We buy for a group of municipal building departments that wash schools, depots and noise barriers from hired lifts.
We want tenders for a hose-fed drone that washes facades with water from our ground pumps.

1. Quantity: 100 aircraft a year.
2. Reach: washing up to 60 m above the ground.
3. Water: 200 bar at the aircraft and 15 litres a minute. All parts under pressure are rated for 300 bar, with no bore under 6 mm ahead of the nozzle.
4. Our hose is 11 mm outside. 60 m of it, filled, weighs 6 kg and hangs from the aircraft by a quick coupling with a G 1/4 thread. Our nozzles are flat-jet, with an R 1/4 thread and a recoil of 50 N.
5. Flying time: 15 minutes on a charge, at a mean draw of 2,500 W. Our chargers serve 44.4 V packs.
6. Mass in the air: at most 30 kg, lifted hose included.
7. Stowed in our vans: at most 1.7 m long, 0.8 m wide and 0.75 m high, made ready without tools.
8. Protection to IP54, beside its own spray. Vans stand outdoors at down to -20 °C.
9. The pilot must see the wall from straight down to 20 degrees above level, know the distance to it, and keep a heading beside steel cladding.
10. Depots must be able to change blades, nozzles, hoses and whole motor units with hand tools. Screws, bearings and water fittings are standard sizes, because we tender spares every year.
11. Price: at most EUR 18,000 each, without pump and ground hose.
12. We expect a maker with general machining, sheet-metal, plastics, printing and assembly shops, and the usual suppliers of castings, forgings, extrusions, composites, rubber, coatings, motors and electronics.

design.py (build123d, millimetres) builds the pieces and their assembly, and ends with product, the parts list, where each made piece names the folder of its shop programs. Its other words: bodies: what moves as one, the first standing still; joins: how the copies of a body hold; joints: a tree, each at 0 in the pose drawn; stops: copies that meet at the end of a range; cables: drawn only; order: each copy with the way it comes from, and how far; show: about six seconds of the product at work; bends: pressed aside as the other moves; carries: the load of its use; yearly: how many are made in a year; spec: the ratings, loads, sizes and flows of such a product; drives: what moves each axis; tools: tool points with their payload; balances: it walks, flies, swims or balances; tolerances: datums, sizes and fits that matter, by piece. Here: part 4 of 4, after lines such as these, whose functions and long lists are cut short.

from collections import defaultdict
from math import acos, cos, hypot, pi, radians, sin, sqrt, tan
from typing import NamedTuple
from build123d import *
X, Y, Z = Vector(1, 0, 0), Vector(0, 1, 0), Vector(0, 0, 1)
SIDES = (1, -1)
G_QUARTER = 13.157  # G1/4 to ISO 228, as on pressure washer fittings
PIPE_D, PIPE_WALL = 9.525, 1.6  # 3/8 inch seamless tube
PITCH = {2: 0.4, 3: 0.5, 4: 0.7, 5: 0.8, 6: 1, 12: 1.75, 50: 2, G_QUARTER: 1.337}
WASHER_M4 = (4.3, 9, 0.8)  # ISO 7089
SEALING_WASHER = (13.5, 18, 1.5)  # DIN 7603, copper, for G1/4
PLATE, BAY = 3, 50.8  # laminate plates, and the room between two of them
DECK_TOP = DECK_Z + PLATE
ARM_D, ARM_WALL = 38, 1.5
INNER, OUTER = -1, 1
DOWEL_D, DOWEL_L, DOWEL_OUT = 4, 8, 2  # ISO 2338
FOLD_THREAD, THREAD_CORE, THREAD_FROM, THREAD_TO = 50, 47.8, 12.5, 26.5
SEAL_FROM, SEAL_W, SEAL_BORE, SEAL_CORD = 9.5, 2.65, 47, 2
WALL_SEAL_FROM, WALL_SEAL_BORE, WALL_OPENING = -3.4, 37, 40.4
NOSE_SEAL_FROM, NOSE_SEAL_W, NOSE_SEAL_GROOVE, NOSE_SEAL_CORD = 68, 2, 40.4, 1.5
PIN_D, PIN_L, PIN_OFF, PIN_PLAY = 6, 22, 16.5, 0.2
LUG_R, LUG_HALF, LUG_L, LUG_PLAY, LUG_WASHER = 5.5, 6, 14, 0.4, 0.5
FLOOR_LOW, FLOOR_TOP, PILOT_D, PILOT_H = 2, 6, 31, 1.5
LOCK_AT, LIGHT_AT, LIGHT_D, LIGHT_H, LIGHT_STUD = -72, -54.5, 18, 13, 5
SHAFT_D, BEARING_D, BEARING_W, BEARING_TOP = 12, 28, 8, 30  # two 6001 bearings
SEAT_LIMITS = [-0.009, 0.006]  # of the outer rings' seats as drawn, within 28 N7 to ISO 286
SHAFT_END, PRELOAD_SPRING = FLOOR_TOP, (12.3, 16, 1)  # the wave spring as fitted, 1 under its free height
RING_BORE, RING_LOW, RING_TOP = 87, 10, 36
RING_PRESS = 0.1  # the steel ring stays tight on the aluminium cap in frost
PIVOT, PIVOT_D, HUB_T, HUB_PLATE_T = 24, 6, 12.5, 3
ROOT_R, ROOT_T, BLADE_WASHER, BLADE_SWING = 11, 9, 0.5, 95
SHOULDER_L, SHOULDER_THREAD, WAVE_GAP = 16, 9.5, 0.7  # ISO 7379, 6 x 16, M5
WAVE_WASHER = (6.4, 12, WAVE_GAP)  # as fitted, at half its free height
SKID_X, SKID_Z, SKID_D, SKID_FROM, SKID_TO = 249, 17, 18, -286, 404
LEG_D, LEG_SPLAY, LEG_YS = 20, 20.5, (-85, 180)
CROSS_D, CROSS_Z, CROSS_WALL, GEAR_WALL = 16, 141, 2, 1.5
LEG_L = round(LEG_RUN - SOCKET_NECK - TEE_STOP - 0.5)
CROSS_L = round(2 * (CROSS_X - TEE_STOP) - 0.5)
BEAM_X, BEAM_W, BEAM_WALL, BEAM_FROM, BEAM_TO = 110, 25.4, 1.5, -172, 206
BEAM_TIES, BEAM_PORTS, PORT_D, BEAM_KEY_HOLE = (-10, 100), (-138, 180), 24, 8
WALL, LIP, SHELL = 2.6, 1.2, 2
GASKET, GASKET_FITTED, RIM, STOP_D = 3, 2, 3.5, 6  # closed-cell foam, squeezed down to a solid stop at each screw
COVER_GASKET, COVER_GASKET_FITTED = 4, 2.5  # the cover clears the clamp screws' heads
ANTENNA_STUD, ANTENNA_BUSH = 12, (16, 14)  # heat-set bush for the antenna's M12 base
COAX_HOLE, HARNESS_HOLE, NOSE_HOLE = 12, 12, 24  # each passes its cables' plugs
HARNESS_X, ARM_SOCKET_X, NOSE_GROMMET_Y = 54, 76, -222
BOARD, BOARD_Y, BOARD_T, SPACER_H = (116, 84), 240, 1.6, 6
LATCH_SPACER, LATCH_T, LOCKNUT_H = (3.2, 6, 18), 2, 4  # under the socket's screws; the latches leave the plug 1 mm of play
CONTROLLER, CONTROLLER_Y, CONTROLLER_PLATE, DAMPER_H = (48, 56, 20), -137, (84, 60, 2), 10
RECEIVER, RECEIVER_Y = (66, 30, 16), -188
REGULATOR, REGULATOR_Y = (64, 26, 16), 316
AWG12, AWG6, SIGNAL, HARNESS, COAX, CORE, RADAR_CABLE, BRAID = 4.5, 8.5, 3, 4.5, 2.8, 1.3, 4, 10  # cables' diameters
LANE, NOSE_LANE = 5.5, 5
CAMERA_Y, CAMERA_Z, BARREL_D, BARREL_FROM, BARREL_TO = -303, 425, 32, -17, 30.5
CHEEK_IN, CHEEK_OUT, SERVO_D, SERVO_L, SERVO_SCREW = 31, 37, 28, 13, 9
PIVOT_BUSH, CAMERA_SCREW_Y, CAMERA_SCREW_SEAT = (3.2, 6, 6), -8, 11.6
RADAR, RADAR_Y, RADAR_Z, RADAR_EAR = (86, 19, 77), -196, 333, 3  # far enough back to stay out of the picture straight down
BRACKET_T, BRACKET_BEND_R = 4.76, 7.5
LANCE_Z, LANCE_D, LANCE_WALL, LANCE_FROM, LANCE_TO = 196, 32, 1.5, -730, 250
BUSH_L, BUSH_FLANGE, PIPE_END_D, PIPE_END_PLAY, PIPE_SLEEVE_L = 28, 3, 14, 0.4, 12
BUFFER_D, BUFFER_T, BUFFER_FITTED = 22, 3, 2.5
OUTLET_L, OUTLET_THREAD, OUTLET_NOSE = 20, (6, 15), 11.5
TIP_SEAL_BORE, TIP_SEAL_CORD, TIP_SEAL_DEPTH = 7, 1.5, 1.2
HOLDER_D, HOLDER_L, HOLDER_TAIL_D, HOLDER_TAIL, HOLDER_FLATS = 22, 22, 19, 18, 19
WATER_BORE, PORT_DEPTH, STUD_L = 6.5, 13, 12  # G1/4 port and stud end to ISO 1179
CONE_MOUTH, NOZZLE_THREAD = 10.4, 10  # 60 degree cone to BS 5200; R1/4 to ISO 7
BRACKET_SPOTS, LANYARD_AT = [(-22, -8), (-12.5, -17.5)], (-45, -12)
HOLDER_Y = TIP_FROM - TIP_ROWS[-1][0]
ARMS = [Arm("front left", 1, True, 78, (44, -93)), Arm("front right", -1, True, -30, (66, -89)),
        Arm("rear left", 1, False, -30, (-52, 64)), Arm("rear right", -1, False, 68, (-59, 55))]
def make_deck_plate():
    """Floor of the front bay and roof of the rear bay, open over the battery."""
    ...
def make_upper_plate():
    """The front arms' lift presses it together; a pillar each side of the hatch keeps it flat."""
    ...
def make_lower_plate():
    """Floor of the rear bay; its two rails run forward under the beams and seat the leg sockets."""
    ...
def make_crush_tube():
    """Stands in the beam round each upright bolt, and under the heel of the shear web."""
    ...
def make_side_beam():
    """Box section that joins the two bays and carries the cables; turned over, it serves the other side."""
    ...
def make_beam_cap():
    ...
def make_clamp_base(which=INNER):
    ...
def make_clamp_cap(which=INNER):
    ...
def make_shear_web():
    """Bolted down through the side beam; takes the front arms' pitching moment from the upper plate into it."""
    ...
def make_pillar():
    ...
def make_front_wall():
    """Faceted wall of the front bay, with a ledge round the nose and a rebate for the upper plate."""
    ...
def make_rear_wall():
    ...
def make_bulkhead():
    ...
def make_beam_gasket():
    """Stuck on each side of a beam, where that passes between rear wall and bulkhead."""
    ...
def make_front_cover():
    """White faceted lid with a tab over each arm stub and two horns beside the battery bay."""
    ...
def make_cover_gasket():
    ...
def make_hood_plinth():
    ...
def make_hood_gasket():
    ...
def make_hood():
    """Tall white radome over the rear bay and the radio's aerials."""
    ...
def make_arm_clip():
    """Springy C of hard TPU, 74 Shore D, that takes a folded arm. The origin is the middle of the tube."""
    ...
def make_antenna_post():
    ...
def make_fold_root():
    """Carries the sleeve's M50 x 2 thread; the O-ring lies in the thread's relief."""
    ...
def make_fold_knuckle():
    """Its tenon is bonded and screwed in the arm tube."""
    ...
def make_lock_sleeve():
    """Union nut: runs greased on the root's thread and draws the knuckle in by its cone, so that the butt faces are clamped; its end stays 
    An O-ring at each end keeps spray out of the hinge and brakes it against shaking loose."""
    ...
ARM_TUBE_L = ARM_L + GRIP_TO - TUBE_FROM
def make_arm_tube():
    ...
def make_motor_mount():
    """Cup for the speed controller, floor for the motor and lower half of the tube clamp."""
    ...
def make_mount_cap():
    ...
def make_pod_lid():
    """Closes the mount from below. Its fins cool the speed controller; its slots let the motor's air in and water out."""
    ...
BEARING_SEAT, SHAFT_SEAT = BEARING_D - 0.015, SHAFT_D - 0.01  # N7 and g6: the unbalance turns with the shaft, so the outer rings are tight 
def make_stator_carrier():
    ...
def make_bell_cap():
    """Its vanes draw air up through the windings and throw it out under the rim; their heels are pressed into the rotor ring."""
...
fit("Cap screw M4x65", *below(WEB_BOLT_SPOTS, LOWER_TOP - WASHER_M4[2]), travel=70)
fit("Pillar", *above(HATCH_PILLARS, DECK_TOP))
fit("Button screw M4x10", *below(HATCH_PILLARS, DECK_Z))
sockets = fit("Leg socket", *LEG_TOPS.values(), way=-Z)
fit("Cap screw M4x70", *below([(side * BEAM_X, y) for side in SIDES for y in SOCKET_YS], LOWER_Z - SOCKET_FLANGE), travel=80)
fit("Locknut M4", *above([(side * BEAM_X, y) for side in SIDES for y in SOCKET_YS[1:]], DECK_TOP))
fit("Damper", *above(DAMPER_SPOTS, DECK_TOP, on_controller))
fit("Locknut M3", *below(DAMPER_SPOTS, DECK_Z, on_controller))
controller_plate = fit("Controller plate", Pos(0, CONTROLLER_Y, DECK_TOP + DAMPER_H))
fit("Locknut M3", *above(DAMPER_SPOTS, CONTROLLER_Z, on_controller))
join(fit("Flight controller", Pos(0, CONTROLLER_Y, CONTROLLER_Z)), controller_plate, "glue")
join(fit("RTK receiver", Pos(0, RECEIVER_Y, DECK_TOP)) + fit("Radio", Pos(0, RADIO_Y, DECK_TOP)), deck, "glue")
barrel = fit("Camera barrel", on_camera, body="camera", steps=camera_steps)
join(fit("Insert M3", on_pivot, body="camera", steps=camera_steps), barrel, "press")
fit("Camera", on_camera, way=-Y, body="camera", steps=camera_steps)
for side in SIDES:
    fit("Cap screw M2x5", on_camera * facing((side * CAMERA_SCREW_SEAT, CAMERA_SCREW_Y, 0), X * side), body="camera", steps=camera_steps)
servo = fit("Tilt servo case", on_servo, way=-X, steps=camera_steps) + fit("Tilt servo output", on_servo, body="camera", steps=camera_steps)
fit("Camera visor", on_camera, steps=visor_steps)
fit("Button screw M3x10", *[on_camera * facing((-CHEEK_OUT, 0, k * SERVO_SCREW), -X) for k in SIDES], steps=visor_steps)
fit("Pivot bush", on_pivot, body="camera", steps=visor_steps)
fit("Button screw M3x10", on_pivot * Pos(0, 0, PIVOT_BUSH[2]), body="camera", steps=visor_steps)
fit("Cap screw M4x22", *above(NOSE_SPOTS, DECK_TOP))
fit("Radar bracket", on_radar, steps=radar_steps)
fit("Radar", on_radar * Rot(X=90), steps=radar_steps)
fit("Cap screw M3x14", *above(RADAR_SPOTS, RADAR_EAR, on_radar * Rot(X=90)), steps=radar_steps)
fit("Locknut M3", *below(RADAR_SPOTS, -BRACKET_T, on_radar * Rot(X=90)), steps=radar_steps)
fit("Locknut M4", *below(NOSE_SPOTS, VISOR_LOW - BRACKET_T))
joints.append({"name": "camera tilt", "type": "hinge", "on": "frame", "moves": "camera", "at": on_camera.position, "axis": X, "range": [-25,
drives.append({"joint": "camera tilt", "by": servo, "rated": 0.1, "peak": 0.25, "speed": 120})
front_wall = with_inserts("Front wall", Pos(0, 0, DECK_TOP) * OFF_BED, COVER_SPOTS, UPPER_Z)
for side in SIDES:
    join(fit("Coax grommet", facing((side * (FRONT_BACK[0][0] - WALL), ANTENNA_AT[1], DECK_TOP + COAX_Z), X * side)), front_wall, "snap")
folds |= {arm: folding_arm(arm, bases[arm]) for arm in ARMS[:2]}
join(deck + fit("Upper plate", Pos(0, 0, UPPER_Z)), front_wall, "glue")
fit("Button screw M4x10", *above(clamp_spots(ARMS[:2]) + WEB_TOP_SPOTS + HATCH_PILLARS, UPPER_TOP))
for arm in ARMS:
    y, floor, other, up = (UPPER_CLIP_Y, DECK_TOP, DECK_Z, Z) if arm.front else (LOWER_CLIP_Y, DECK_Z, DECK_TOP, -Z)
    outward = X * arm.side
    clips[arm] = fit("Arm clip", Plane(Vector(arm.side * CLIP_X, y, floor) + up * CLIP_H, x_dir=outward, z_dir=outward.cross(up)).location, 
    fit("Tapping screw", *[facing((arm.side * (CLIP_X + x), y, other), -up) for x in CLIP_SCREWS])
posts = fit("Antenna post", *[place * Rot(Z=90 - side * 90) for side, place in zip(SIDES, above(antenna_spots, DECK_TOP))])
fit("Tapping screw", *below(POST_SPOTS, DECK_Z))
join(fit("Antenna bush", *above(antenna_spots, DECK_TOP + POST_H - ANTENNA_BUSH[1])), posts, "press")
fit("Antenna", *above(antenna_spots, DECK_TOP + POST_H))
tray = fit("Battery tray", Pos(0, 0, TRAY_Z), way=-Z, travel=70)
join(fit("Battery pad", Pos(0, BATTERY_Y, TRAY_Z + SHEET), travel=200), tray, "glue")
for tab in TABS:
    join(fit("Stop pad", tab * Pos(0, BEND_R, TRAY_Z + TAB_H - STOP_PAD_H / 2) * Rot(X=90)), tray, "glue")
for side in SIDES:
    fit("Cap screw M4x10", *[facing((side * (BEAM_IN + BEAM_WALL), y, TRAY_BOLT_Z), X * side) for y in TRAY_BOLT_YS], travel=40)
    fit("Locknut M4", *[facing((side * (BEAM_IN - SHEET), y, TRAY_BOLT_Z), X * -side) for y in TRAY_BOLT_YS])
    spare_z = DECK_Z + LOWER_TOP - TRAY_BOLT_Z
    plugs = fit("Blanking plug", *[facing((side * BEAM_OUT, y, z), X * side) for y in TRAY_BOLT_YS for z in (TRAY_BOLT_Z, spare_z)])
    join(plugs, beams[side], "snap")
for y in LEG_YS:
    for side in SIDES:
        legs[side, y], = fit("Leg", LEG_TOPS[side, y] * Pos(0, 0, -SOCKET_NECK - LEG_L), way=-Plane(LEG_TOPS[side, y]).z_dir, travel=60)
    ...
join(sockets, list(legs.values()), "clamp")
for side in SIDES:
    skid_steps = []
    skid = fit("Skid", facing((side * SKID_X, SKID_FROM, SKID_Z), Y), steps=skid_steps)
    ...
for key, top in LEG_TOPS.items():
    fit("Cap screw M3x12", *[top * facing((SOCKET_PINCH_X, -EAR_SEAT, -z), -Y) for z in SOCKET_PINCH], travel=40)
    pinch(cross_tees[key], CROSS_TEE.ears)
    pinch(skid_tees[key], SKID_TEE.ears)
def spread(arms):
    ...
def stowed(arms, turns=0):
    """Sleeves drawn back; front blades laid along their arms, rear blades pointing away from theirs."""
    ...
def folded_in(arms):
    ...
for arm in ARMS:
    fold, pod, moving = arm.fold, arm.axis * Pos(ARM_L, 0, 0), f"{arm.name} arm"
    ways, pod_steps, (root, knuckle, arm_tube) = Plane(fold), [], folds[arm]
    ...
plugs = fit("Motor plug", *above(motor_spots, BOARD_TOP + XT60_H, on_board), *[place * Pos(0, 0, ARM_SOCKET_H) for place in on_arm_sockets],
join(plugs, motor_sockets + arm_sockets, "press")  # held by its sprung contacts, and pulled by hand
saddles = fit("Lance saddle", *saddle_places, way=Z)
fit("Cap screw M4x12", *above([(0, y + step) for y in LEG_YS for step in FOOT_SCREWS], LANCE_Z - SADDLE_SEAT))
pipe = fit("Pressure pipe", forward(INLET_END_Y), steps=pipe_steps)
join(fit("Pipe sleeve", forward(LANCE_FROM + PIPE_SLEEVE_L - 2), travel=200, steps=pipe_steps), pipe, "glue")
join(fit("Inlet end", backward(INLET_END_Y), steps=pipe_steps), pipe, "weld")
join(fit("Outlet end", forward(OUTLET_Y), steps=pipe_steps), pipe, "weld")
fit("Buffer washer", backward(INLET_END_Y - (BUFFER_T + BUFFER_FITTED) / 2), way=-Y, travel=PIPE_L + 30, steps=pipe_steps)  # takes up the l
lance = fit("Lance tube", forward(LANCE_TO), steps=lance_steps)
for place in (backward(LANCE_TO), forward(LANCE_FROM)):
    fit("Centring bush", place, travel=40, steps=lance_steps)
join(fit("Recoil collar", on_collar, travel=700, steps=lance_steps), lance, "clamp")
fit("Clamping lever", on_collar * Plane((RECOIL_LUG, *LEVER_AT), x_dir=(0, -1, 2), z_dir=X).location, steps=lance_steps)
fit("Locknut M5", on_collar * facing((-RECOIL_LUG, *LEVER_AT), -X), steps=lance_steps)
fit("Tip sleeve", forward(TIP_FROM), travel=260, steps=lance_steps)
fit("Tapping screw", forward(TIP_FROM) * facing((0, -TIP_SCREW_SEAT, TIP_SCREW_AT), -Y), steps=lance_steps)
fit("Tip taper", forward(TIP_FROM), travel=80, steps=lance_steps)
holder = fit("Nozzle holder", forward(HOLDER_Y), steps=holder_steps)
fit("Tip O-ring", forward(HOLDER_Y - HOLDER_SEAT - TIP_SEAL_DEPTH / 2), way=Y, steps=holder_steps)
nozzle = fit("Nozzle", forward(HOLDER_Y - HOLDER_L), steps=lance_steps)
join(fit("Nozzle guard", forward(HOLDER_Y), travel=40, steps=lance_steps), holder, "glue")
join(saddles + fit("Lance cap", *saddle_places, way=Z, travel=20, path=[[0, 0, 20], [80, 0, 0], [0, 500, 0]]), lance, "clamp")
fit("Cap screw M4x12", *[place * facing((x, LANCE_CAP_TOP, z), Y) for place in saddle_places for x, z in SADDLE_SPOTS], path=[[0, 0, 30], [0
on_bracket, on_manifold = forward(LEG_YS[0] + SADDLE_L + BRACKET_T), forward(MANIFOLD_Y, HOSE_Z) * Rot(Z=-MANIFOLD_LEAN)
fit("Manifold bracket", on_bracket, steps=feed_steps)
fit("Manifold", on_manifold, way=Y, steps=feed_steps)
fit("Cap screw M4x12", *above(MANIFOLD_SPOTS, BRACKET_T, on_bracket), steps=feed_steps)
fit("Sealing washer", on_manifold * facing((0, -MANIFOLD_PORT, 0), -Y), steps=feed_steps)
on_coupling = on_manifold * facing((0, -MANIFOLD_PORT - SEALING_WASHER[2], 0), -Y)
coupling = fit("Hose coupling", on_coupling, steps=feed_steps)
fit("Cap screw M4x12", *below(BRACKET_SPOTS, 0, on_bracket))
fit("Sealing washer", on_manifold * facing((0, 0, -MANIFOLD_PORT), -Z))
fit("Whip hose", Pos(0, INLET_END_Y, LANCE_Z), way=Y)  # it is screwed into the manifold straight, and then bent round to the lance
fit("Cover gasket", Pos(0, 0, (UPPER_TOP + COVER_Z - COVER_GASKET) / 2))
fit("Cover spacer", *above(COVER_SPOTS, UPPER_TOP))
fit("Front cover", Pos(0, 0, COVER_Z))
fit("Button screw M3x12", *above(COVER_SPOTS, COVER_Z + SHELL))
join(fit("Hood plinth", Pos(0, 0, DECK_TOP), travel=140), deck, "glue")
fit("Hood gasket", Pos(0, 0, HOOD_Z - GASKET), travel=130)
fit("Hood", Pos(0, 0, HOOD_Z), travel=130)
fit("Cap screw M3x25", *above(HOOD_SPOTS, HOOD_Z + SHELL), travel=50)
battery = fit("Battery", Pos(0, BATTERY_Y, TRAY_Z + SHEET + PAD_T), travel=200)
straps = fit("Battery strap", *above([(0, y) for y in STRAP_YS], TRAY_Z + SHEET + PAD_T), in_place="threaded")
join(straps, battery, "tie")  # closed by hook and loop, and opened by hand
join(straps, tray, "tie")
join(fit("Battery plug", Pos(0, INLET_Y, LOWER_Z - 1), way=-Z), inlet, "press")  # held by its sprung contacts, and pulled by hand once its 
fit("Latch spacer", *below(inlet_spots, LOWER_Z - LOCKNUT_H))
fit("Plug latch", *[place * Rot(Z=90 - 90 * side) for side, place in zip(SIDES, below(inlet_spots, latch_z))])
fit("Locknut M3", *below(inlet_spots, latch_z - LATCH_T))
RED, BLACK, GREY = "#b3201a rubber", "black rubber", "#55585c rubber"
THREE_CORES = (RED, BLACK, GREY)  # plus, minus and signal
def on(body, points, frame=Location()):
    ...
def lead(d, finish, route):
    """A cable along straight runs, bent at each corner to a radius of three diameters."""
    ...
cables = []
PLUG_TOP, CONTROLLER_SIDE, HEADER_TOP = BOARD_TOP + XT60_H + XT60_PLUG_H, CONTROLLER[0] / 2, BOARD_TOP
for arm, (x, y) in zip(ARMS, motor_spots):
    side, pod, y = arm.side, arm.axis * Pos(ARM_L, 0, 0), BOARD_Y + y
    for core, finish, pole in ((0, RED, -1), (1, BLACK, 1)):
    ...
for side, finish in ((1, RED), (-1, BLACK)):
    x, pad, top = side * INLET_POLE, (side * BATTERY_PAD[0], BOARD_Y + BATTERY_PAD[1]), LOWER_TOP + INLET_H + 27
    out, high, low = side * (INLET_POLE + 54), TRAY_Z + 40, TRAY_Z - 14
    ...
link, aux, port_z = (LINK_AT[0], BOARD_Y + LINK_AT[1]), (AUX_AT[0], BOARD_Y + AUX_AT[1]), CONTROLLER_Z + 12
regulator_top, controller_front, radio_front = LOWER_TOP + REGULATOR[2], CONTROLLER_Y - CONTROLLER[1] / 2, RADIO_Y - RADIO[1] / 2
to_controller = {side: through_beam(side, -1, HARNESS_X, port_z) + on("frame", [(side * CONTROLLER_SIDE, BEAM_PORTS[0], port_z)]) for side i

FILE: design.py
cables += [
    lead(HARNESS, GREY, on("frame", [(*link, HEADER_TOP), (*link, 446), (20, 196, 446), (50, BEAM_PORTS[1], 431)]) + to_controller[1]),
    lead(HARNESS, GREY, on("frame", [(-20, radio_front, 474), (-20, 240, 474), (-20, 196, 446), (-50, BEAM_PORTS[1], 431)]) + to_controller[-1]),
    lead(4, BLACK, on("frame", [(*aux, HEADER_TOP), (*aux, 448), (aux[0], REGULATOR_Y, 448), (aux[0], REGULATOR_Y, regulator_top)])),
    lead(SIGNAL, BLACK, on("frame", [(0, REGULATOR_Y, regulator_top), (0, REGULATOR_Y, 442), (0, link[1], 442), (0, link[1], HEADER_TOP)])),
    lead(SIGNAL, BLACK, on("frame", [(10, REGULATOR_Y, regulator_top), (10, REGULATOR_Y, 452), (10, 254, 452), (10, 254, 474), (10, radio_front, 474)])),
    *[lead(CORE, finish, on("frame", [(x, controller_front, 493), (x, RECEIVER_Y, 493), (x, RECEIVER_Y, DECK_TOP + RECEIVER[2])])) for x, finish in zip((12, 14, 16), THREE_CORES)]]
to_nose = {k: on("frame", [(k * NOSE_LANE, controller_front, port_z), (k * NOSE_LANE, NOSE_GROMMET_Y, port_z)]) for k in (-1, 0, 1)}
to_servo = to_nose[-1] + on("frame", [(-NOSE_LANE, NOSE_GROMMET_Y, CAMERA_Z), (-11, CAMERA_Y + 24, CAMERA_Z), (SERVO_L / 2 + 2 - CHEEK_IN, CAMERA_Y + SERVO_D / 2, CAMERA_Z)])
to_camera = (to_nose[0] + on("frame", [(0, NOSE_GROMMET_Y, CAMERA_Z - 24), (0, -244, CAMERA_Z - 24), (0, -262, CAMERA_Z + 6)])
             + on("camera", [(0, CAMERA_Y + BARREL_D / 2 + 2, CAMERA_Z), (0, CAMERA_Y + CAMERA_BACK, CAMERA_Z)]))
cables += [
    lead(RADAR_CABLE, BLACK, to_nose[1] + on("frame", [(NOSE_LANE, y, z) for y, z in ((NOSE_GROMMET_Y, RADAR_Z + 67), (RADAR_Y + 28, RADAR_Z + 67), (RADAR_Y + 28, RADAR_Z), (RADAR_Y, RADAR_Z))])),
    *[lead(CORE, BLACK, [(body, point + X * k * CORE) for body, point in route]) for route in (to_servo, to_camera) for k in (-1, 0, 1)],
    lead(2, "stainless steel", on("frame", [(LANYARD_AT[0], LANYARD_AT[1] + y, BRACKET_T / 2 + z) for y, z in ((-26, 1), (-14, 9), (0, 9), (0, -9), (-14, -9), (-26, -1), (-70, -1))], on_bracket))]

if __name__ == "__main__":
    def copies(name, piece):
        return [place * piece for place in places[name]]

    assembly = Compound(children=[
        *copies("Lower plate", make_lower_plate()),  # Lower plate
        *copies("Deck plate", make_deck_plate()),  # Deck plate
        *copies("Upper plate", make_upper_plate()),  # Upper plate
        *copies("Side beam", make_side_beam()),  # Side beam
        *copies("Beam cap", make_beam_cap()),  # Beam cap
        *copies("Beam gasket", make_beam_gasket()),  # Beam gasket
        *copies("Clamp base", make_clamp_base()),  # Clamp base
        *copies("Clamp cap", make_clamp_cap()),  # Clamp cap
        *copies("Outer clamp base", make_clamp_base(OUTER)),  # Outer clamp base
        *copies("Outer clamp cap", make_clamp_cap(OUTER)),  # Outer clamp cap
        *copies("Root dowel", make_dowel()),  # Root dowel
        *copies("Shear web", make_shear_web()),  # Shear web
        *copies("Pillar", make_pillar()),  # Pillar
        *copies("Front wall", make_front_wall()),  # Front wall
        *copies("Rear wall", make_rear_wall()),  # Rear wall
        *copies("Bulkhead", make_bulkhead()),  # Bulkhead
        *copies("Cover gasket", make_cover_gasket()),  # Cover gasket
        *copies("Front cover", make_front_cover()),  # Front cover
        *copies("Hood plinth", make_hood_plinth()),  # Hood plinth
        *copies("Hood gasket", make_hood_gasket()),  # Hood gasket
        *copies("Hood", make_hood()),  # Hood
        *copies("Arm clip", make_arm_clip()),  # Arm clip
        *copies("Antenna post", make_antenna_post()),  # Antenna post
        *copies("Fold root", make_fold_root()),  # Fold root
        *copies("Fold knuckle", make_fold_knuckle()),  # Fold knuckle
        *copies("Lock sleeve", make_lock_sleeve()),  # Lock sleeve
        *copies("Arm tube", make_arm_tube()),  # Arm tube
        *copies("Motor mount", make_motor_mount()),  # Motor mount
        *copies("Mount cap", make_mount_cap()),  # Mount cap
        *copies("Pod lid", make_pod_lid()),  # Pod lid
        *copies("Stator carrier", make_stator_carrier()),  # Stator carrier
        *copies("Bell cap", make_bell_cap()),  # Bell cap
        *copies("Rotor ring", make_rotor_ring()),  # Rotor ring
        *copies("Motor shaft", make_motor_shaft()),  # Motor shaft
        *copies("Shaft retainer", make_shaft_retainer()),  # Shaft retainer
        *copies("Propeller hub", make_propeller_hub()),  # Propeller hub
        *copies("Hub plate", make_hub_plate()),  # Hub plate
        *copies("Leg socket", make_leg_socket()),  # Leg socket
        *copies("Leg", make_leg()),  # Leg
        *copies("Cross tube", make_cross_tube()),  # Cross tube
        *copies("Skid", make_skid()),  # Skid
        *copies("Skid tee", make_skid_tee()),  # Skid tee
        *copies("Skid cushion", make_skid_cushion()),  # Skid cushion
        *copies("Battery tray", make_battery_tray()),  # Battery tray
        *copies("Controller plate", make_controller_plate()),  # Controller plate
        *copies("Plug latch", make_plug_latch()),  # Plug latch
        *copies("Power board", make_power_board()),  # Power board
        *copies("Camera visor", make_camera_visor()),  # Camera visor
        *copies("Camera barrel", make_camera_barrel()),  # Camera barrel
        *copies("Radar bracket", make_radar_bracket()),  # Radar bracket
        *copies("Lance foot", make_lance_foot()),  # Lance foot
        *copies("Lance saddle", make_lance_saddle()),  # Lance saddle
        *copies("Lance cap", make_lance_cap()),  # Lance cap
        *copies("Recoil collar", make_recoil_collar()),  # Recoil collar
        *copies("Lance tube", make_lance_tube()),  # Lance tube
        *copies("Centring bush", make_centring_bush()),  # Centring bush
        *copies("Pressure pipe", make_pressure_pipe()),  # Pressure pipe
        *copies("Inlet end", make_inlet_end()),  # Inlet end
        *copies("Outlet end", make_outlet_end()),  # Outlet end
        *copies("Tip O-ring", make_o_ring(TIP_SEAL_BORE, TIP_SEAL_CORD)),  # Tip O-ring
        *copies("Pipe sleeve", make_washer(PIPE_D + 0.05, BUSH_BORE - 0.1, PIPE_SLEEVE_L)),  # Pipe sleeve
        *copies("Buffer washer", make_washer(BUSH_BORE, BUFFER_D, BUFFER_T)),  # Buffer washer
        *copies("Tip sleeve", make_tip_sleeve()),  # Tip sleeve
        *copies("Tip taper", make_tip_taper()),  # Tip taper
        *copies("Nozzle holder", make_nozzle_holder()),  # Nozzle holder
        *copies("Nozzle guard", make_nozzle_guard()),  # Nozzle guard
        *copies("Manifold", make_manifold()),  # Manifold
        *copies("Manifold bracket", make_manifold_bracket()),  # Manifold bracket
        *copies("Battery", make_battery()),  # Battery
        *copies("Battery socket", make_battery_socket()),  # Battery socket
        *copies("Battery plug", make_battery_plug()),  # Battery plug
        *copies("Motor socket", make_motor_socket()),  # Motor socket
        *copies("Motor plug", make_motor_plug()),  # Motor plug
        *copies("Arm socket", make_arm_socket()),  # Arm socket
        *copies("Phase plug", make_phase_plug()),  # Phase plug
        *copies("Radio", make_radio()),  # Radio
        *copies("Antenna", make_antenna()),  # Antenna
        *copies("Damper", make_damper()),  # Damper
        *copies("Camera", make_camera()),  # Camera
        *copies("Radar", make_radar()),  # Radar
        *copies("Clamping lever", make_clamping_lever()),  # Clamping lever
        *copies("Nozzle", make_nozzle()),  # Nozzle
        *copies("Whip hose", make_whip_hose()),  # Whip hose
        *copies("Blade bolt", make_blade_bolt()),  # Blade bolt
        *copies("Motor stator", make_stator()),  # Motor stator
        *copies("Motor magnets", make_magnet_ring()),  # Motor magnets
        *copies("Bearing outer ring", make_bearing_outer_ring()),  # Bearing outer ring
        *copies("Bearing inner ring", make_bearing_inner_ring()),  # Bearing inner ring
        *copies("Speed controller", make_speed_controller()),  # Speed controller
        *copies("Navigation light", make_light()),  # Navigation light
        *copies("Clockwise blade", make_blade(-1)),  # Clockwise blade
        *copies("Anticlockwise blade", make_blade(1)),  # Anticlockwise blade
        *copies("Blade washer", make_washer(PIVOT_D + 0.1, 20, BLADE_WASHER)),  # Blade washer
        *copies("Hinge pin", make_hinge_pin()),  # Hinge pin
        *copies("Hinge washer", make_washer(PIN_D + 0.1, 2 * LUG_R, LUG_WASHER)),  # Hinge washer
        *copies("Fold O-ring", make_o_ring(SEAL_BORE, SEAL_CORD)),  # Fold O-ring
        *copies("Battery strap", make_strap()),  # Battery strap
        *copies("Regulator", make_module(REGULATOR)),  # Regulator
        *copies("Flight controller", make_module(CONTROLLER)),  # Flight controller
        *copies("RTK receiver", make_module(RECEIVER)),  # RTK receiver
        *copies("Tilt servo case", make_servo_case()),  # Tilt servo case
        *copies("Tilt servo output", make_servo_output()),  # Tilt servo output
        *copies("Pivot bush", make_washer(*PIVOT_BUSH)),  # Pivot bush
        *copies("Hose coupling", make_coupling()),  # Hose coupling
        *copies("Board spacer", make_washer(BOARD_HOLE, 6, SPACER_H)),  # Board spacer
        *copies("Latch spacer", make_washer(*LATCH_SPACER)),  # Latch spacer
        *copies("Beam grommet", make_grommet(PORT_D, BEAM_WALL, [(k * LANE, HARNESS) for k in (-1, 0, 1)])),  # Beam grommet
        *copies("Deck grommet", make_grommet(HARNESS_HOLE, PLATE, [(0, HARNESS)])),  # Deck grommet
        *copies("Coax grommet", make_grommet(COAX_HOLE, WALL, [(0, COAX)])),  # Coax grommet
        *copies("Insert M3", make_insert()),  # Insert M3
        *copies("Tapping screw", make_tapping_screw()),  # Tapping screw
        *copies("Antenna bush", make_washer(12, *ANTENNA_BUSH)),  # Antenna bush
        *copies("Crush tube", make_crush_tube()),  # Crush tube
        *copies("Battery pad", make_battery_pad()),  # Battery pad
        *copies("Stop pad", make_stop_pad()),  # Stop pad
        *copies("Washer M4", make_washer(*WASHER_M4)),  # Washer M4
        *copies("Lead bush", make_lead_bush()),  # Lead bush
        *copies("Vent edging", make_vent_edging()),  # Vent edging
        *copies("Wall O-ring", make_o_ring(WALL_SEAL_BORE, SEAL_CORD)),  # Wall O-ring
        *copies("Sleeve O-ring", make_o_ring(ARM_D, NOSE_SEAL_CORD)),  # Sleeve O-ring
        *copies("Preload spring", make_washer(*PRELOAD_SPRING)),  # Preload spring
        *copies("Wave washer", make_washer(*WAVE_WASHER)),  # Wave washer
        *copies("Sealing washer", make_washer(*SEALING_WASHER)),  # Sealing washer
        *copies("Cover spacer", make_washer(3.2, STOP_D, COVER_GASKET_FITTED)),  # Cover spacer
        *copies("Nose grommet", make_nose_grommet()),  # Nose grommet
        *copies("Cross tee screw half", make_cross_tee_half(-1)),  # Cross tee screw half
        *copies("Cross tee nut half", make_cross_tee_half(1)),  # Cross tee nut half
        *copies("Blanking plug", make_blanking_plug()),  # Blanking plug
        *copies("Button screw M3x6", make_button_screw(3, 6)),  # Button screw M3x6
        *copies("Button screw M3x8", make_button_screw(3, 8)),  # Button screw M3x8
        *copies("Button screw M3x10", make_button_screw(3, 10)),  # Button screw M3x10
        *copies("Button screw M3x12", make_button_screw(3, 12)),  # Button screw M3x12
        *copies("Button screw M4x10", make_button_screw(4, 10)),  # Button screw M4x10
        *copies("Button screw M5x10", make_button_screw(5, 10)),  # Button screw M5x10
        *copies("Cap screw M2x5", make_cap_screw(2, 5)),  # Cap screw M2x5
        *copies("Cap screw M3x10", make_cap_screw(3, 10)),  # Cap screw M3x10
        *copies("Cap screw M3x12", make_cap_screw(3, 12)),  # Cap screw M3x12
        *copies("Cap screw M3x14", make_cap_screw(3, 14)),  # Cap screw M3x14
        *copies("Cap screw M3x16", make_cap_screw(3, 16)),  # Cap screw M3x16
        *copies("Cap screw M3x18", make_cap_screw(3, 18)),  # Cap screw M3x18
        *copies("Cap screw M3x25", make_cap_screw(3, 25)),  # Cap screw M3x25
        *copies("Cap screw M3x35", make_cap_screw(3, 35)),  # Cap screw M3x35
        *copies("Cap screw M4x10", make_cap_screw(4, 10)),  # Cap screw M4x10
        *copies("Cap screw M4x12", make_cap_screw(4, 12)),  # Cap screw M4x12
        *copies("Cap screw M4x22", make_cap_screw(4, 22)),  # Cap screw M4x22
        *copies("Cap screw M4x25", make_cap_screw(4, 25)),  # Cap screw M4x25
        *copies("Cap screw M4x30", make_cap_screw(4, 30)),  # Cap screw M4x30
        *copies("Cap screw M4x60", make_cap_screw(4, 60)),  # Cap screw M4x60
        *copies("Cap screw M4x65", make_cap_screw(4, 65)),  # Cap screw M4x65
        *copies("Cap screw M4x70", make_cap_screw(4, 70)),  # Cap screw M4x70
        *copies("Locknut M3", make_locknut(3)),  # Locknut M3
        *copies("Locknut M4", make_locknut(4)),  # Locknut M4
        *copies("Locknut M5", make_locknut(5)),  # Locknut M5
    ])


def thread(d, start, end, male=False):
    return {"male": male, "d": d, "pitch": PITCH[d], "from": start, "to": end}


def tapped(holes):
    return [thread(hole.d, hole.at, Vector(hole.at) + hole.along * hole.depth) for hole in holes]


def made(material, finish, *names):
    return {name: {"folder": name.lower().replace(" ", "_"), "material": material, "finish": finish} for name in names}


def unit(what, finish, grams, material="ABS", **more):
    return {"bought": what, "finish": finish, "grams": grams, "material": material, **more}


def carbon_tube(d, wall, length, more=""):
    grams = round(pi * (d - wall) * wall * length * CARBON_DENSITY / 1000)
    return unit(f"roll-wrapped carbon fibre tube {d} x {wall}, cut to {length}{more}", CARBON, grams, "carbon fibre")


CARBON_DENSITY = 1.55
ANODISED, CARBON, DARK = "#202124 anodised", "#2b2c2e plastic", "#2a2b2d plastic"
MOTOR = "frameless outrunner motor 8120, 100 rpm/V, 36 slots and 42 poles, 44.4 V, 2800 W peak, windings coated with resin and open to air between them"
BEARING = "sealed ball bearing 6001-2RS C3, 12 x 28 x 8"
SERVO = "round gimbal servo 28 x 13, 12 V 3 W"
pieces = {
    **made("phenolic laminate", CARBON, "Deck plate", "Upper plate", "Lower plate", "Controller plate", "Plug latch"),
    **made("aluminium 6061-T6", ANODISED, "Side beam", "Clamp base", "Clamp cap", "Outer clamp base", "Outer clamp cap", "Shear web", "Pillar", "Lock sleeve",
           "Motor mount", "Mount cap", "Pod lid", "Stator carrier", "Bell cap", "Leg socket", "Lance foot", "Lance saddle", "Lance cap"),
    **made("aluminium 6061-T6", "aluminium", "Crush tube"),
    **made("aluminium 7075-T6", ANODISED, "Fold root", "Fold knuckle", "Propeller hub", "Hub plate"),
    **made("aluminium 5052-H32", ANODISED, "Battery tray", "Radar bracket", "Manifold bracket"),
    **made("ASA", DARK, "Beam cap", "Antenna post", "Camera visor", "Camera barrel", "Recoil collar", "Tip sleeve", "Nozzle guard"),
    **made("PETG", DARK, "Front wall", "Rear wall", "Bulkhead", "Hood plinth"),
    **made("ASA", "#f4f0ea plastic", "Front cover", "Hood"),
    **made("ASA", "#ff7a14 plastic", "Tip taper"),
    **made("PA6-GF30", DARK, "Skid tee", "Cross tee screw half", "Cross tee nut half"),
    **made("TPU", DARK, "Arm clip"),
    **made("rubber EPDM", "#38393b rubber", "Skid cushion"),
    **made("foam", "#38393b rubber", "Cover gasket", "Hood gasket", "Beam gasket", "Battery pad", "Stop pad"),
    **made("mild steel S235", "#3b3a3e paint", "Rotor ring"),
    **made("stainless steel 303", "stainless steel", "Motor shaft", "Shaft retainer"),
    **made("stainless steel 316", "stainless steel", "Pressure pipe", "Inlet end", "Outlet end", "Manifold"),
    **made("brass C360", "brass", "Nozzle holder"),
    **made("acetal (POM)", "black plastic", "Centring bush"),
    **made("FR4", "black plastic", "Power board"),
    **{name: {"bought": f"{standard} {name.split()[-1]}", "finish": "stainless steel"}
       for kind, standard in (("Cap screw", "ISO4762"), ("Button screw", "ISO7380"), ("Locknut", "ISO10511")) for name in places if name.startswith(kind)},
    "Tapping screw": {"bought": "TAPPING 3.5x13", "finish": "stainless steel"},
    "Washer M4": {"bought": "ISO7089 M4", "finish": "stainless steel"},
    "Insert M3": {"bought": "INSERT M3x6"},
    "Fold O-ring": {"bought": f"ORING {SEAL_BORE}x{SEAL_CORD}"},
    "Wall O-ring": {"bought": f"ORING {WALL_SEAL_BORE}x{SEAL_CORD}"},
    "Sleeve O-ring": {"bought": f"ORING {ARM_D}x{NOSE_SEAL_CORD}"},
    "Tip O-ring": {"bought": f"ORING {TIP_SEAL_BORE}x{TIP_SEAL_CORD}"},
    "Root dowel": {"bought": f"ISO2338 {DOWEL_D}x{DOWEL_L}", "finish": "stainless steel"},
    "Arm tube": carbon_tube(ARM_D, ARM_WALL, ARM_TUBE_L, " and drilled"),
    "Lance tube": carbon_tube(LANCE_D, LANCE_WALL, LANCE_TO - LANCE_FROM, " and drilled"),
    "Leg": carbon_tube(LEG_D, GEAR_WALL, LEG_L),
    "Skid": carbon_tube(SKID_D, GEAR_WALL, SKID_TO - SKID_FROM),
    "Cross tube": carbon_tube(CROSS_D, CROSS_WALL, CROSS_L),
    "Preload spring": unit("wave spring washer 12.3 x 16, free height 2, 50 N at 1", "stainless steel", 0.2, "stainless spring steel 301"),
    "Wave washer": unit("wave spring washer 6.4 x 12, free height 1.4, 60 N at 0.7", "stainless steel", 0.15, "stainless spring steel 301"),
    "Pipe sleeve": unit("rubber sleeve for 3/8 inch tube, 14.3 x 12", "black rubber", 1.2, "rubber EPDM"),
    "Buffer washer": unit("rubber washer 14.4 x 22 x 3", "black rubber", 0.8, "rubber EPDM"),
    "Hinge pin": unit("hardened stainless dowel pin ISO 8734, 6 m6 x 22", "stainless steel", 4.8, "stainless steel 420"),
    "Sealing washer": unit("annealed copper sealing washer DIN 7603, for G1/4", "copper", 1.5, "copper"),
    "Pivot bush": unit("brass spacer 3.2 x 6 x 6", "brass", 1, "brass C360"),
    "Cover spacer": unit("nylon spacer 3.2 x 6 x 2.5", "black plastic", 0.06, "PA6"),
    "Bearing outer ring": unit(BEARING, "steel", 15, "bearing steel 100Cr6"),
    "Bearing inner ring": unit(BEARING, "steel", 7, "bearing steel 100Cr6"),
    "Hinge washer": unit("nylon shim washer 6 x 11 x 0.5", "white plastic", 0.04, "PA6"),
    "Blade washer": unit("PTFE friction washer 6 x 20 x 0.5", "#cfcfcf plastic", 0.3, "PTFE"),
    "Board spacer": unit("nylon spacer 3.2 x 6 x 6", "white plastic", 0.15, "PA6"),
    "Latch spacer": unit("nylon spacer 3.2 x 6 x 18", "white plastic", 0.4, "PA6"),
    "Blade bolt": unit("shoulder screw ISO 7379, 6 x 16, M5, class 12.9, zinc flake coated", "zinc steel", 7.5, "alloy steel 42CrMo4",
                       threads=[thread(5, [0, 0, -SHOULDER_L], [0, 0, -SHOULDER_L - SHOULDER_THREAD], True)]),
    "Beam grommet": unit("split sealing grommet for three 4.5 mm cables, 24 mm hole, 1.5 mm wall", "black rubber", 2.3, "rubber EPDM"),
    "Deck grommet": unit("split sealing grommet for a 4.5 mm cable, 12 mm hole, 3 mm wall", "black rubber", 0.9, "rubber EPDM"),
    "Coax grommet": unit("split sealing grommet for a 2.8 mm cable, 12 mm hole, 2.6 mm wall", "black rubber", 0.8, "rubber EPDM"),
    "Nose grommet": unit("split sealing grommet for a round and two flat cables, 24 mm hole, 3 mm wall", "black rubber", 3.1, "rubber EPDM"),
    "Blanking plug": unit("rubber blanking plug for an 8 mm hole", "black rubber", 0.3, "rubber EPDM"),
    "Lead bush": unit("split sealing bung for three cables, 18 mm hole", "black rubber", 1.8, "rubber EPDM"),
    "Vent edging": unit("rubber strip 4 x 1, cut to 93", "black rubber", 0.5, "rubber EPDM"),
    "Motor stator": unit(MOTOR, "copper", 380, "electrical steel M270-35A"),
    "Motor magnets": unit(MOTOR, "nickel", 75, "sintered steel"),
    "Speed controller": unit("potted sensorless speed controller, 12S 80 A, CAN, with a regulated 12 V 0.2 A outlet for a light", "black plastic", 70),
    "Phase plug": unit("sealed keyed three-pole plug, 60 A", "#e0b020 plastic", 4, "PA6"),
    "Clockwise blade": unit("folding propeller blade 30 x 9 inch, CW", "#77746f plastic", 70, "PA6-GF30"),
    "Anticlockwise blade": unit("folding propeller blade 30 x 9 inch, CCW", "#77746f plastic", 70, "PA6-GF30"),
    "Navigation light": unit("sealed LED navigation light 12 V 1 W, M6 stud", "clear", 6, "PC", threads=[thread(6, [0, 0, 0], [0, 0, -LIGHT_STUD], True)]),
    "Battery": unit("lithium polymer battery 12S 44.4 V 16 Ah 20C, with protection board (BMS), 250 A fuse and thermistor", "#1d1e20 plastic", 4700),
    "Battery strap": unit("hook-and-loop strap 25 x 650", "black fabric", 16, "fabric"),
    "Battery socket": unit("anti-spark panel socket QS12, 250 A", "black plastic", 45, "PA6"),
    "Battery plug": unit("anti-spark cable plug QS12, 250 A", "black plastic", 45, "PA6"),
    "Motor socket": unit("XT60 board socket, 60 A", "#e0b020 plastic", 3.5, "PA6"),
    "Motor plug": unit("XT60 cable plug, 60 A", "#e0b020 plastic", 3.5, "PA6"),
    "Arm socket": unit("XT60E panel socket with potted leads, 60 A", "#e0b020 plastic", 6, "PA6"),

    "Regulator": unit("cased step-down regulator, 60 V in, 12 V 3 A and 5 V 3 A out", ANODISED, 45, "aluminium 6061-T6"),
    "Flight controller": unit("cased flight controller with three inertial sensors, 5 V 4 W", "#5a5d62 paint", 85, "aluminium 6061-T6"),
    "RTK receiver": unit("cased twin-antenna RTK receiver, 5 V 1 W", ANODISED, 45, "aluminium 6061-T6"),
    "Radio": unit("control and video radio with two aerials, 12 V 8 W", "black plastic", 95),
    "Antenna": unit("helical GNSS antenna, M12 base", "#3a3b3d plastic", 28, threads=[thread(12, [0, 0, 0], [0, 0, -ANTENNA_STUD], True)]),
    "Antenna bush": unit("knurled heat-set bush M12, 16 x 14", "brass", 10, "brass C360", threads=[thread(12, [0, 0, 0], [0, 0, ANTENNA_BUSH[1]])]),
    "Damper": unit("silicone gel bobbin mount 10 x 10 with M3 studs, 0.4 N/mm", "black rubber", 2.5, "silicone",  # 20 Hz under the controller, half the rotors' speed
                   threads=[thread(3, [0, 0, 0], [0, 0, -DAMPER_STUD], True), thread(3, [0, 0, DAMPER_H], [0, 0, DAMPER_H + DAMPER_STUD], True)]),
    "Camera": unit("sealed 19 mm video camera, picture 80 x 60 degrees, 12 V 2 W", "black plastic", 12, threads=tapped(CAMERA_THREADS)),
    "Tilt servo case": unit(SERVO, "#3a3b3d plastic", 20, "aluminium 6061-T6", threads=[thread(3, [k * SERVO_SCREW, 0, 0], [k * SERVO_SCREW, 0, 6]) for k in SIDES]),
    "Tilt servo output": unit(SERVO, "stainless steel", 4, "stainless steel 304"),
    "Radar": unit("sealed 24 GHz distance radar, 12 V 2 W, CAN", "#3a3b3a plastic", 120),
    "Clamping lever": unit("adjustable clamping lever M5 x 25", "black plastic", 18, "PA6-GF30", threads=[thread(5, [0, 0, 0], [0, 0, -25], True)]),
    "Nozzle": unit("flat jet nozzle R1/4, 25 degrees, size 045, 300 bar", "stainless steel", 18, "stainless steel 316", threads=[thread(G_QUARTER, [0, 0, 0], [0, 0, -NOZZLE_THREAD], True)]),
    "Hose coupling": unit("quick coupling G1/4, 300 bar, bore 6 mm or more", "stainless steel", 95, "stainless steel 316", threads=[thread(G_QUARTER, [0, 0, 0], [0, 0, -STUD_L], True)]),
    "Whip hose": unit("pressure hose DN8, 350 bar, 1.1 m, crimped on inserts of 6 mm bore: G1/4 male, and G1/4 swivel nut with a 60 degree cone", "#e3c21c plastic", 380, "PA6",
                      threads=[thread(G_QUARTER, [0, NUT_FROM, 0], [0, INLET_L + 1, 0]), thread(G_QUARTER, [0, -HOSE_REACH, HOSE_RISE], [0, -STUD_L - HOSE_REACH, HOSE_RISE], True)]),
}
for name, male in (("Fold root", True), ("Lock sleeve", False)):
    pieces[name]["threads"] = [thread(FOLD_THREAD, [0, 0, THREAD_FROM], [0, 0, THREAD_TO], male)]
pieces["Outlet end"]["threads"] = [thread(G_QUARTER, *([0, 0, z] for z in OUTLET_THREAD), True)]
pieces["Nozzle holder"]["threads"] = tapped(HOLDER_HOLES)

tolerances = {
    "Bell cap": {"features": [{"at": [(RING_BORE + RING_PRESS) / 2, 0, RING_TOP - 1], "size": "js7"}]},
    "Rotor ring": {"features": [{"at": [RING_BORE / 2, 0, RING_TOP - 1], "size": "JS7"}]},
    "Stator carrier": {"features": [{"at": [BEARING_SEAT / 2, 0, z], "size": SEAT_LIMITS} for z in (FLOOR_TOP + BEARING_W / 2, BEARING_TOP - BEARING_W / 2)]},
}

product = {
    "name": "Hose-fed facade-washing quadcopter",
    "yearly": 100,
    "pieces": pieces,
    "bodies": bodies,
    "joins": joins,
    "joints": sorted(joints, key=lambda joint: joint["on"] != "frame"),
    "stops": stops,
    "bends": bends,
    "tolerances": tolerances,
    "drives": drives,
    "tools": [{"on": coupling[0], "at": (on_coupling * Pos(0, 0, COUPLING_L)).position, "payload_kg": 6}],
    "balances": True,
    # 44.4 V, 47 A in hover, 71 A with the whole hose and 240 A at peak: battery and its 250 A fuse, two 6 AWG leads, QS12 plug (the hard stop:
    #   pulling it cuts every drive), socket, two 6 AWG leads, shunt on the power board.
    # Each motor, 12 to 18 A in hover and 60 A at peak: XT60 on the board, two 12 AWG leads (in front by way of a second XT60 in the deck),
    #   80 A speed controller, keyed plug, three phase leads. Its CAN cable comes from the flight controller (front) or by way of the board (rear).
    #   A braided sleeve guards the three cables over the fold.
    # 12 V, 0.2 A in each pod: the speed controller's light outlet, two leads, navigation light.
    # Regulator: 44.4 V, 1 A through the board's fuse, by a two-pole plug and a two-core cable.
    # 5 V, 3 A: regulator, four-pole plug, board, harness in the left beam (with CAN and the current and voltage signals), flight controller, RTK receiver.
    # 12 V, 3 A: regulator, radio, harness in the right beam (with control and video), flight controller's ports, camera, tilt servo, radar.
    # Each antenna reaches the RTK receiver by a coaxial cable. The last cable is the hose's steel lanyard.
    "cables": cables,
    "order": order,
    "show": [{"move": spread(ARMS), "seconds": 0.8},
             {"move": {f"{arm.name} rotor": 1800 for arm in ARMS} | {"camera tilt": 70}, "seconds": 1.6, "steady": True},
             {"move": {f"{arm.name} rotor": 3600 for arm in ARMS} | {"camera tilt": 0}, "seconds": 1.6, "steady": True},
             {"move": stowed(ARMS, 10), "seconds": 0.8},
             {"move": folded_in(ARMS[:2]), "seconds": 1},
             {"move": folded_in(ARMS[2:]), "seconds": 1}],
    "carries": [{"on": coupling, "newtons": 60}],
    "spec": {"grams": 17000, "size": [None, None, 610], "volts": 44.4, "watts": 2500, "run_hours": 0.25, "ip": 54,
             "loads": [{"on": nozzle[0], "newtons": 50, "way": Y}, {"in": pipe[0], "bar": 300}, *[{"on": f"Propeller hub-{k + 1}", "newtons": 147, "way": Z} for k in range(len(ARMS))]],
             "flows": [{"of": "water", "bar": 200, "in": (on_coupling * Pos(0, 0, COUPLING_L - 3)).position, "out": [0, HOLDER_Y - HOLDER_L - 4, LANCE_Z], "bore": 6}]},
}
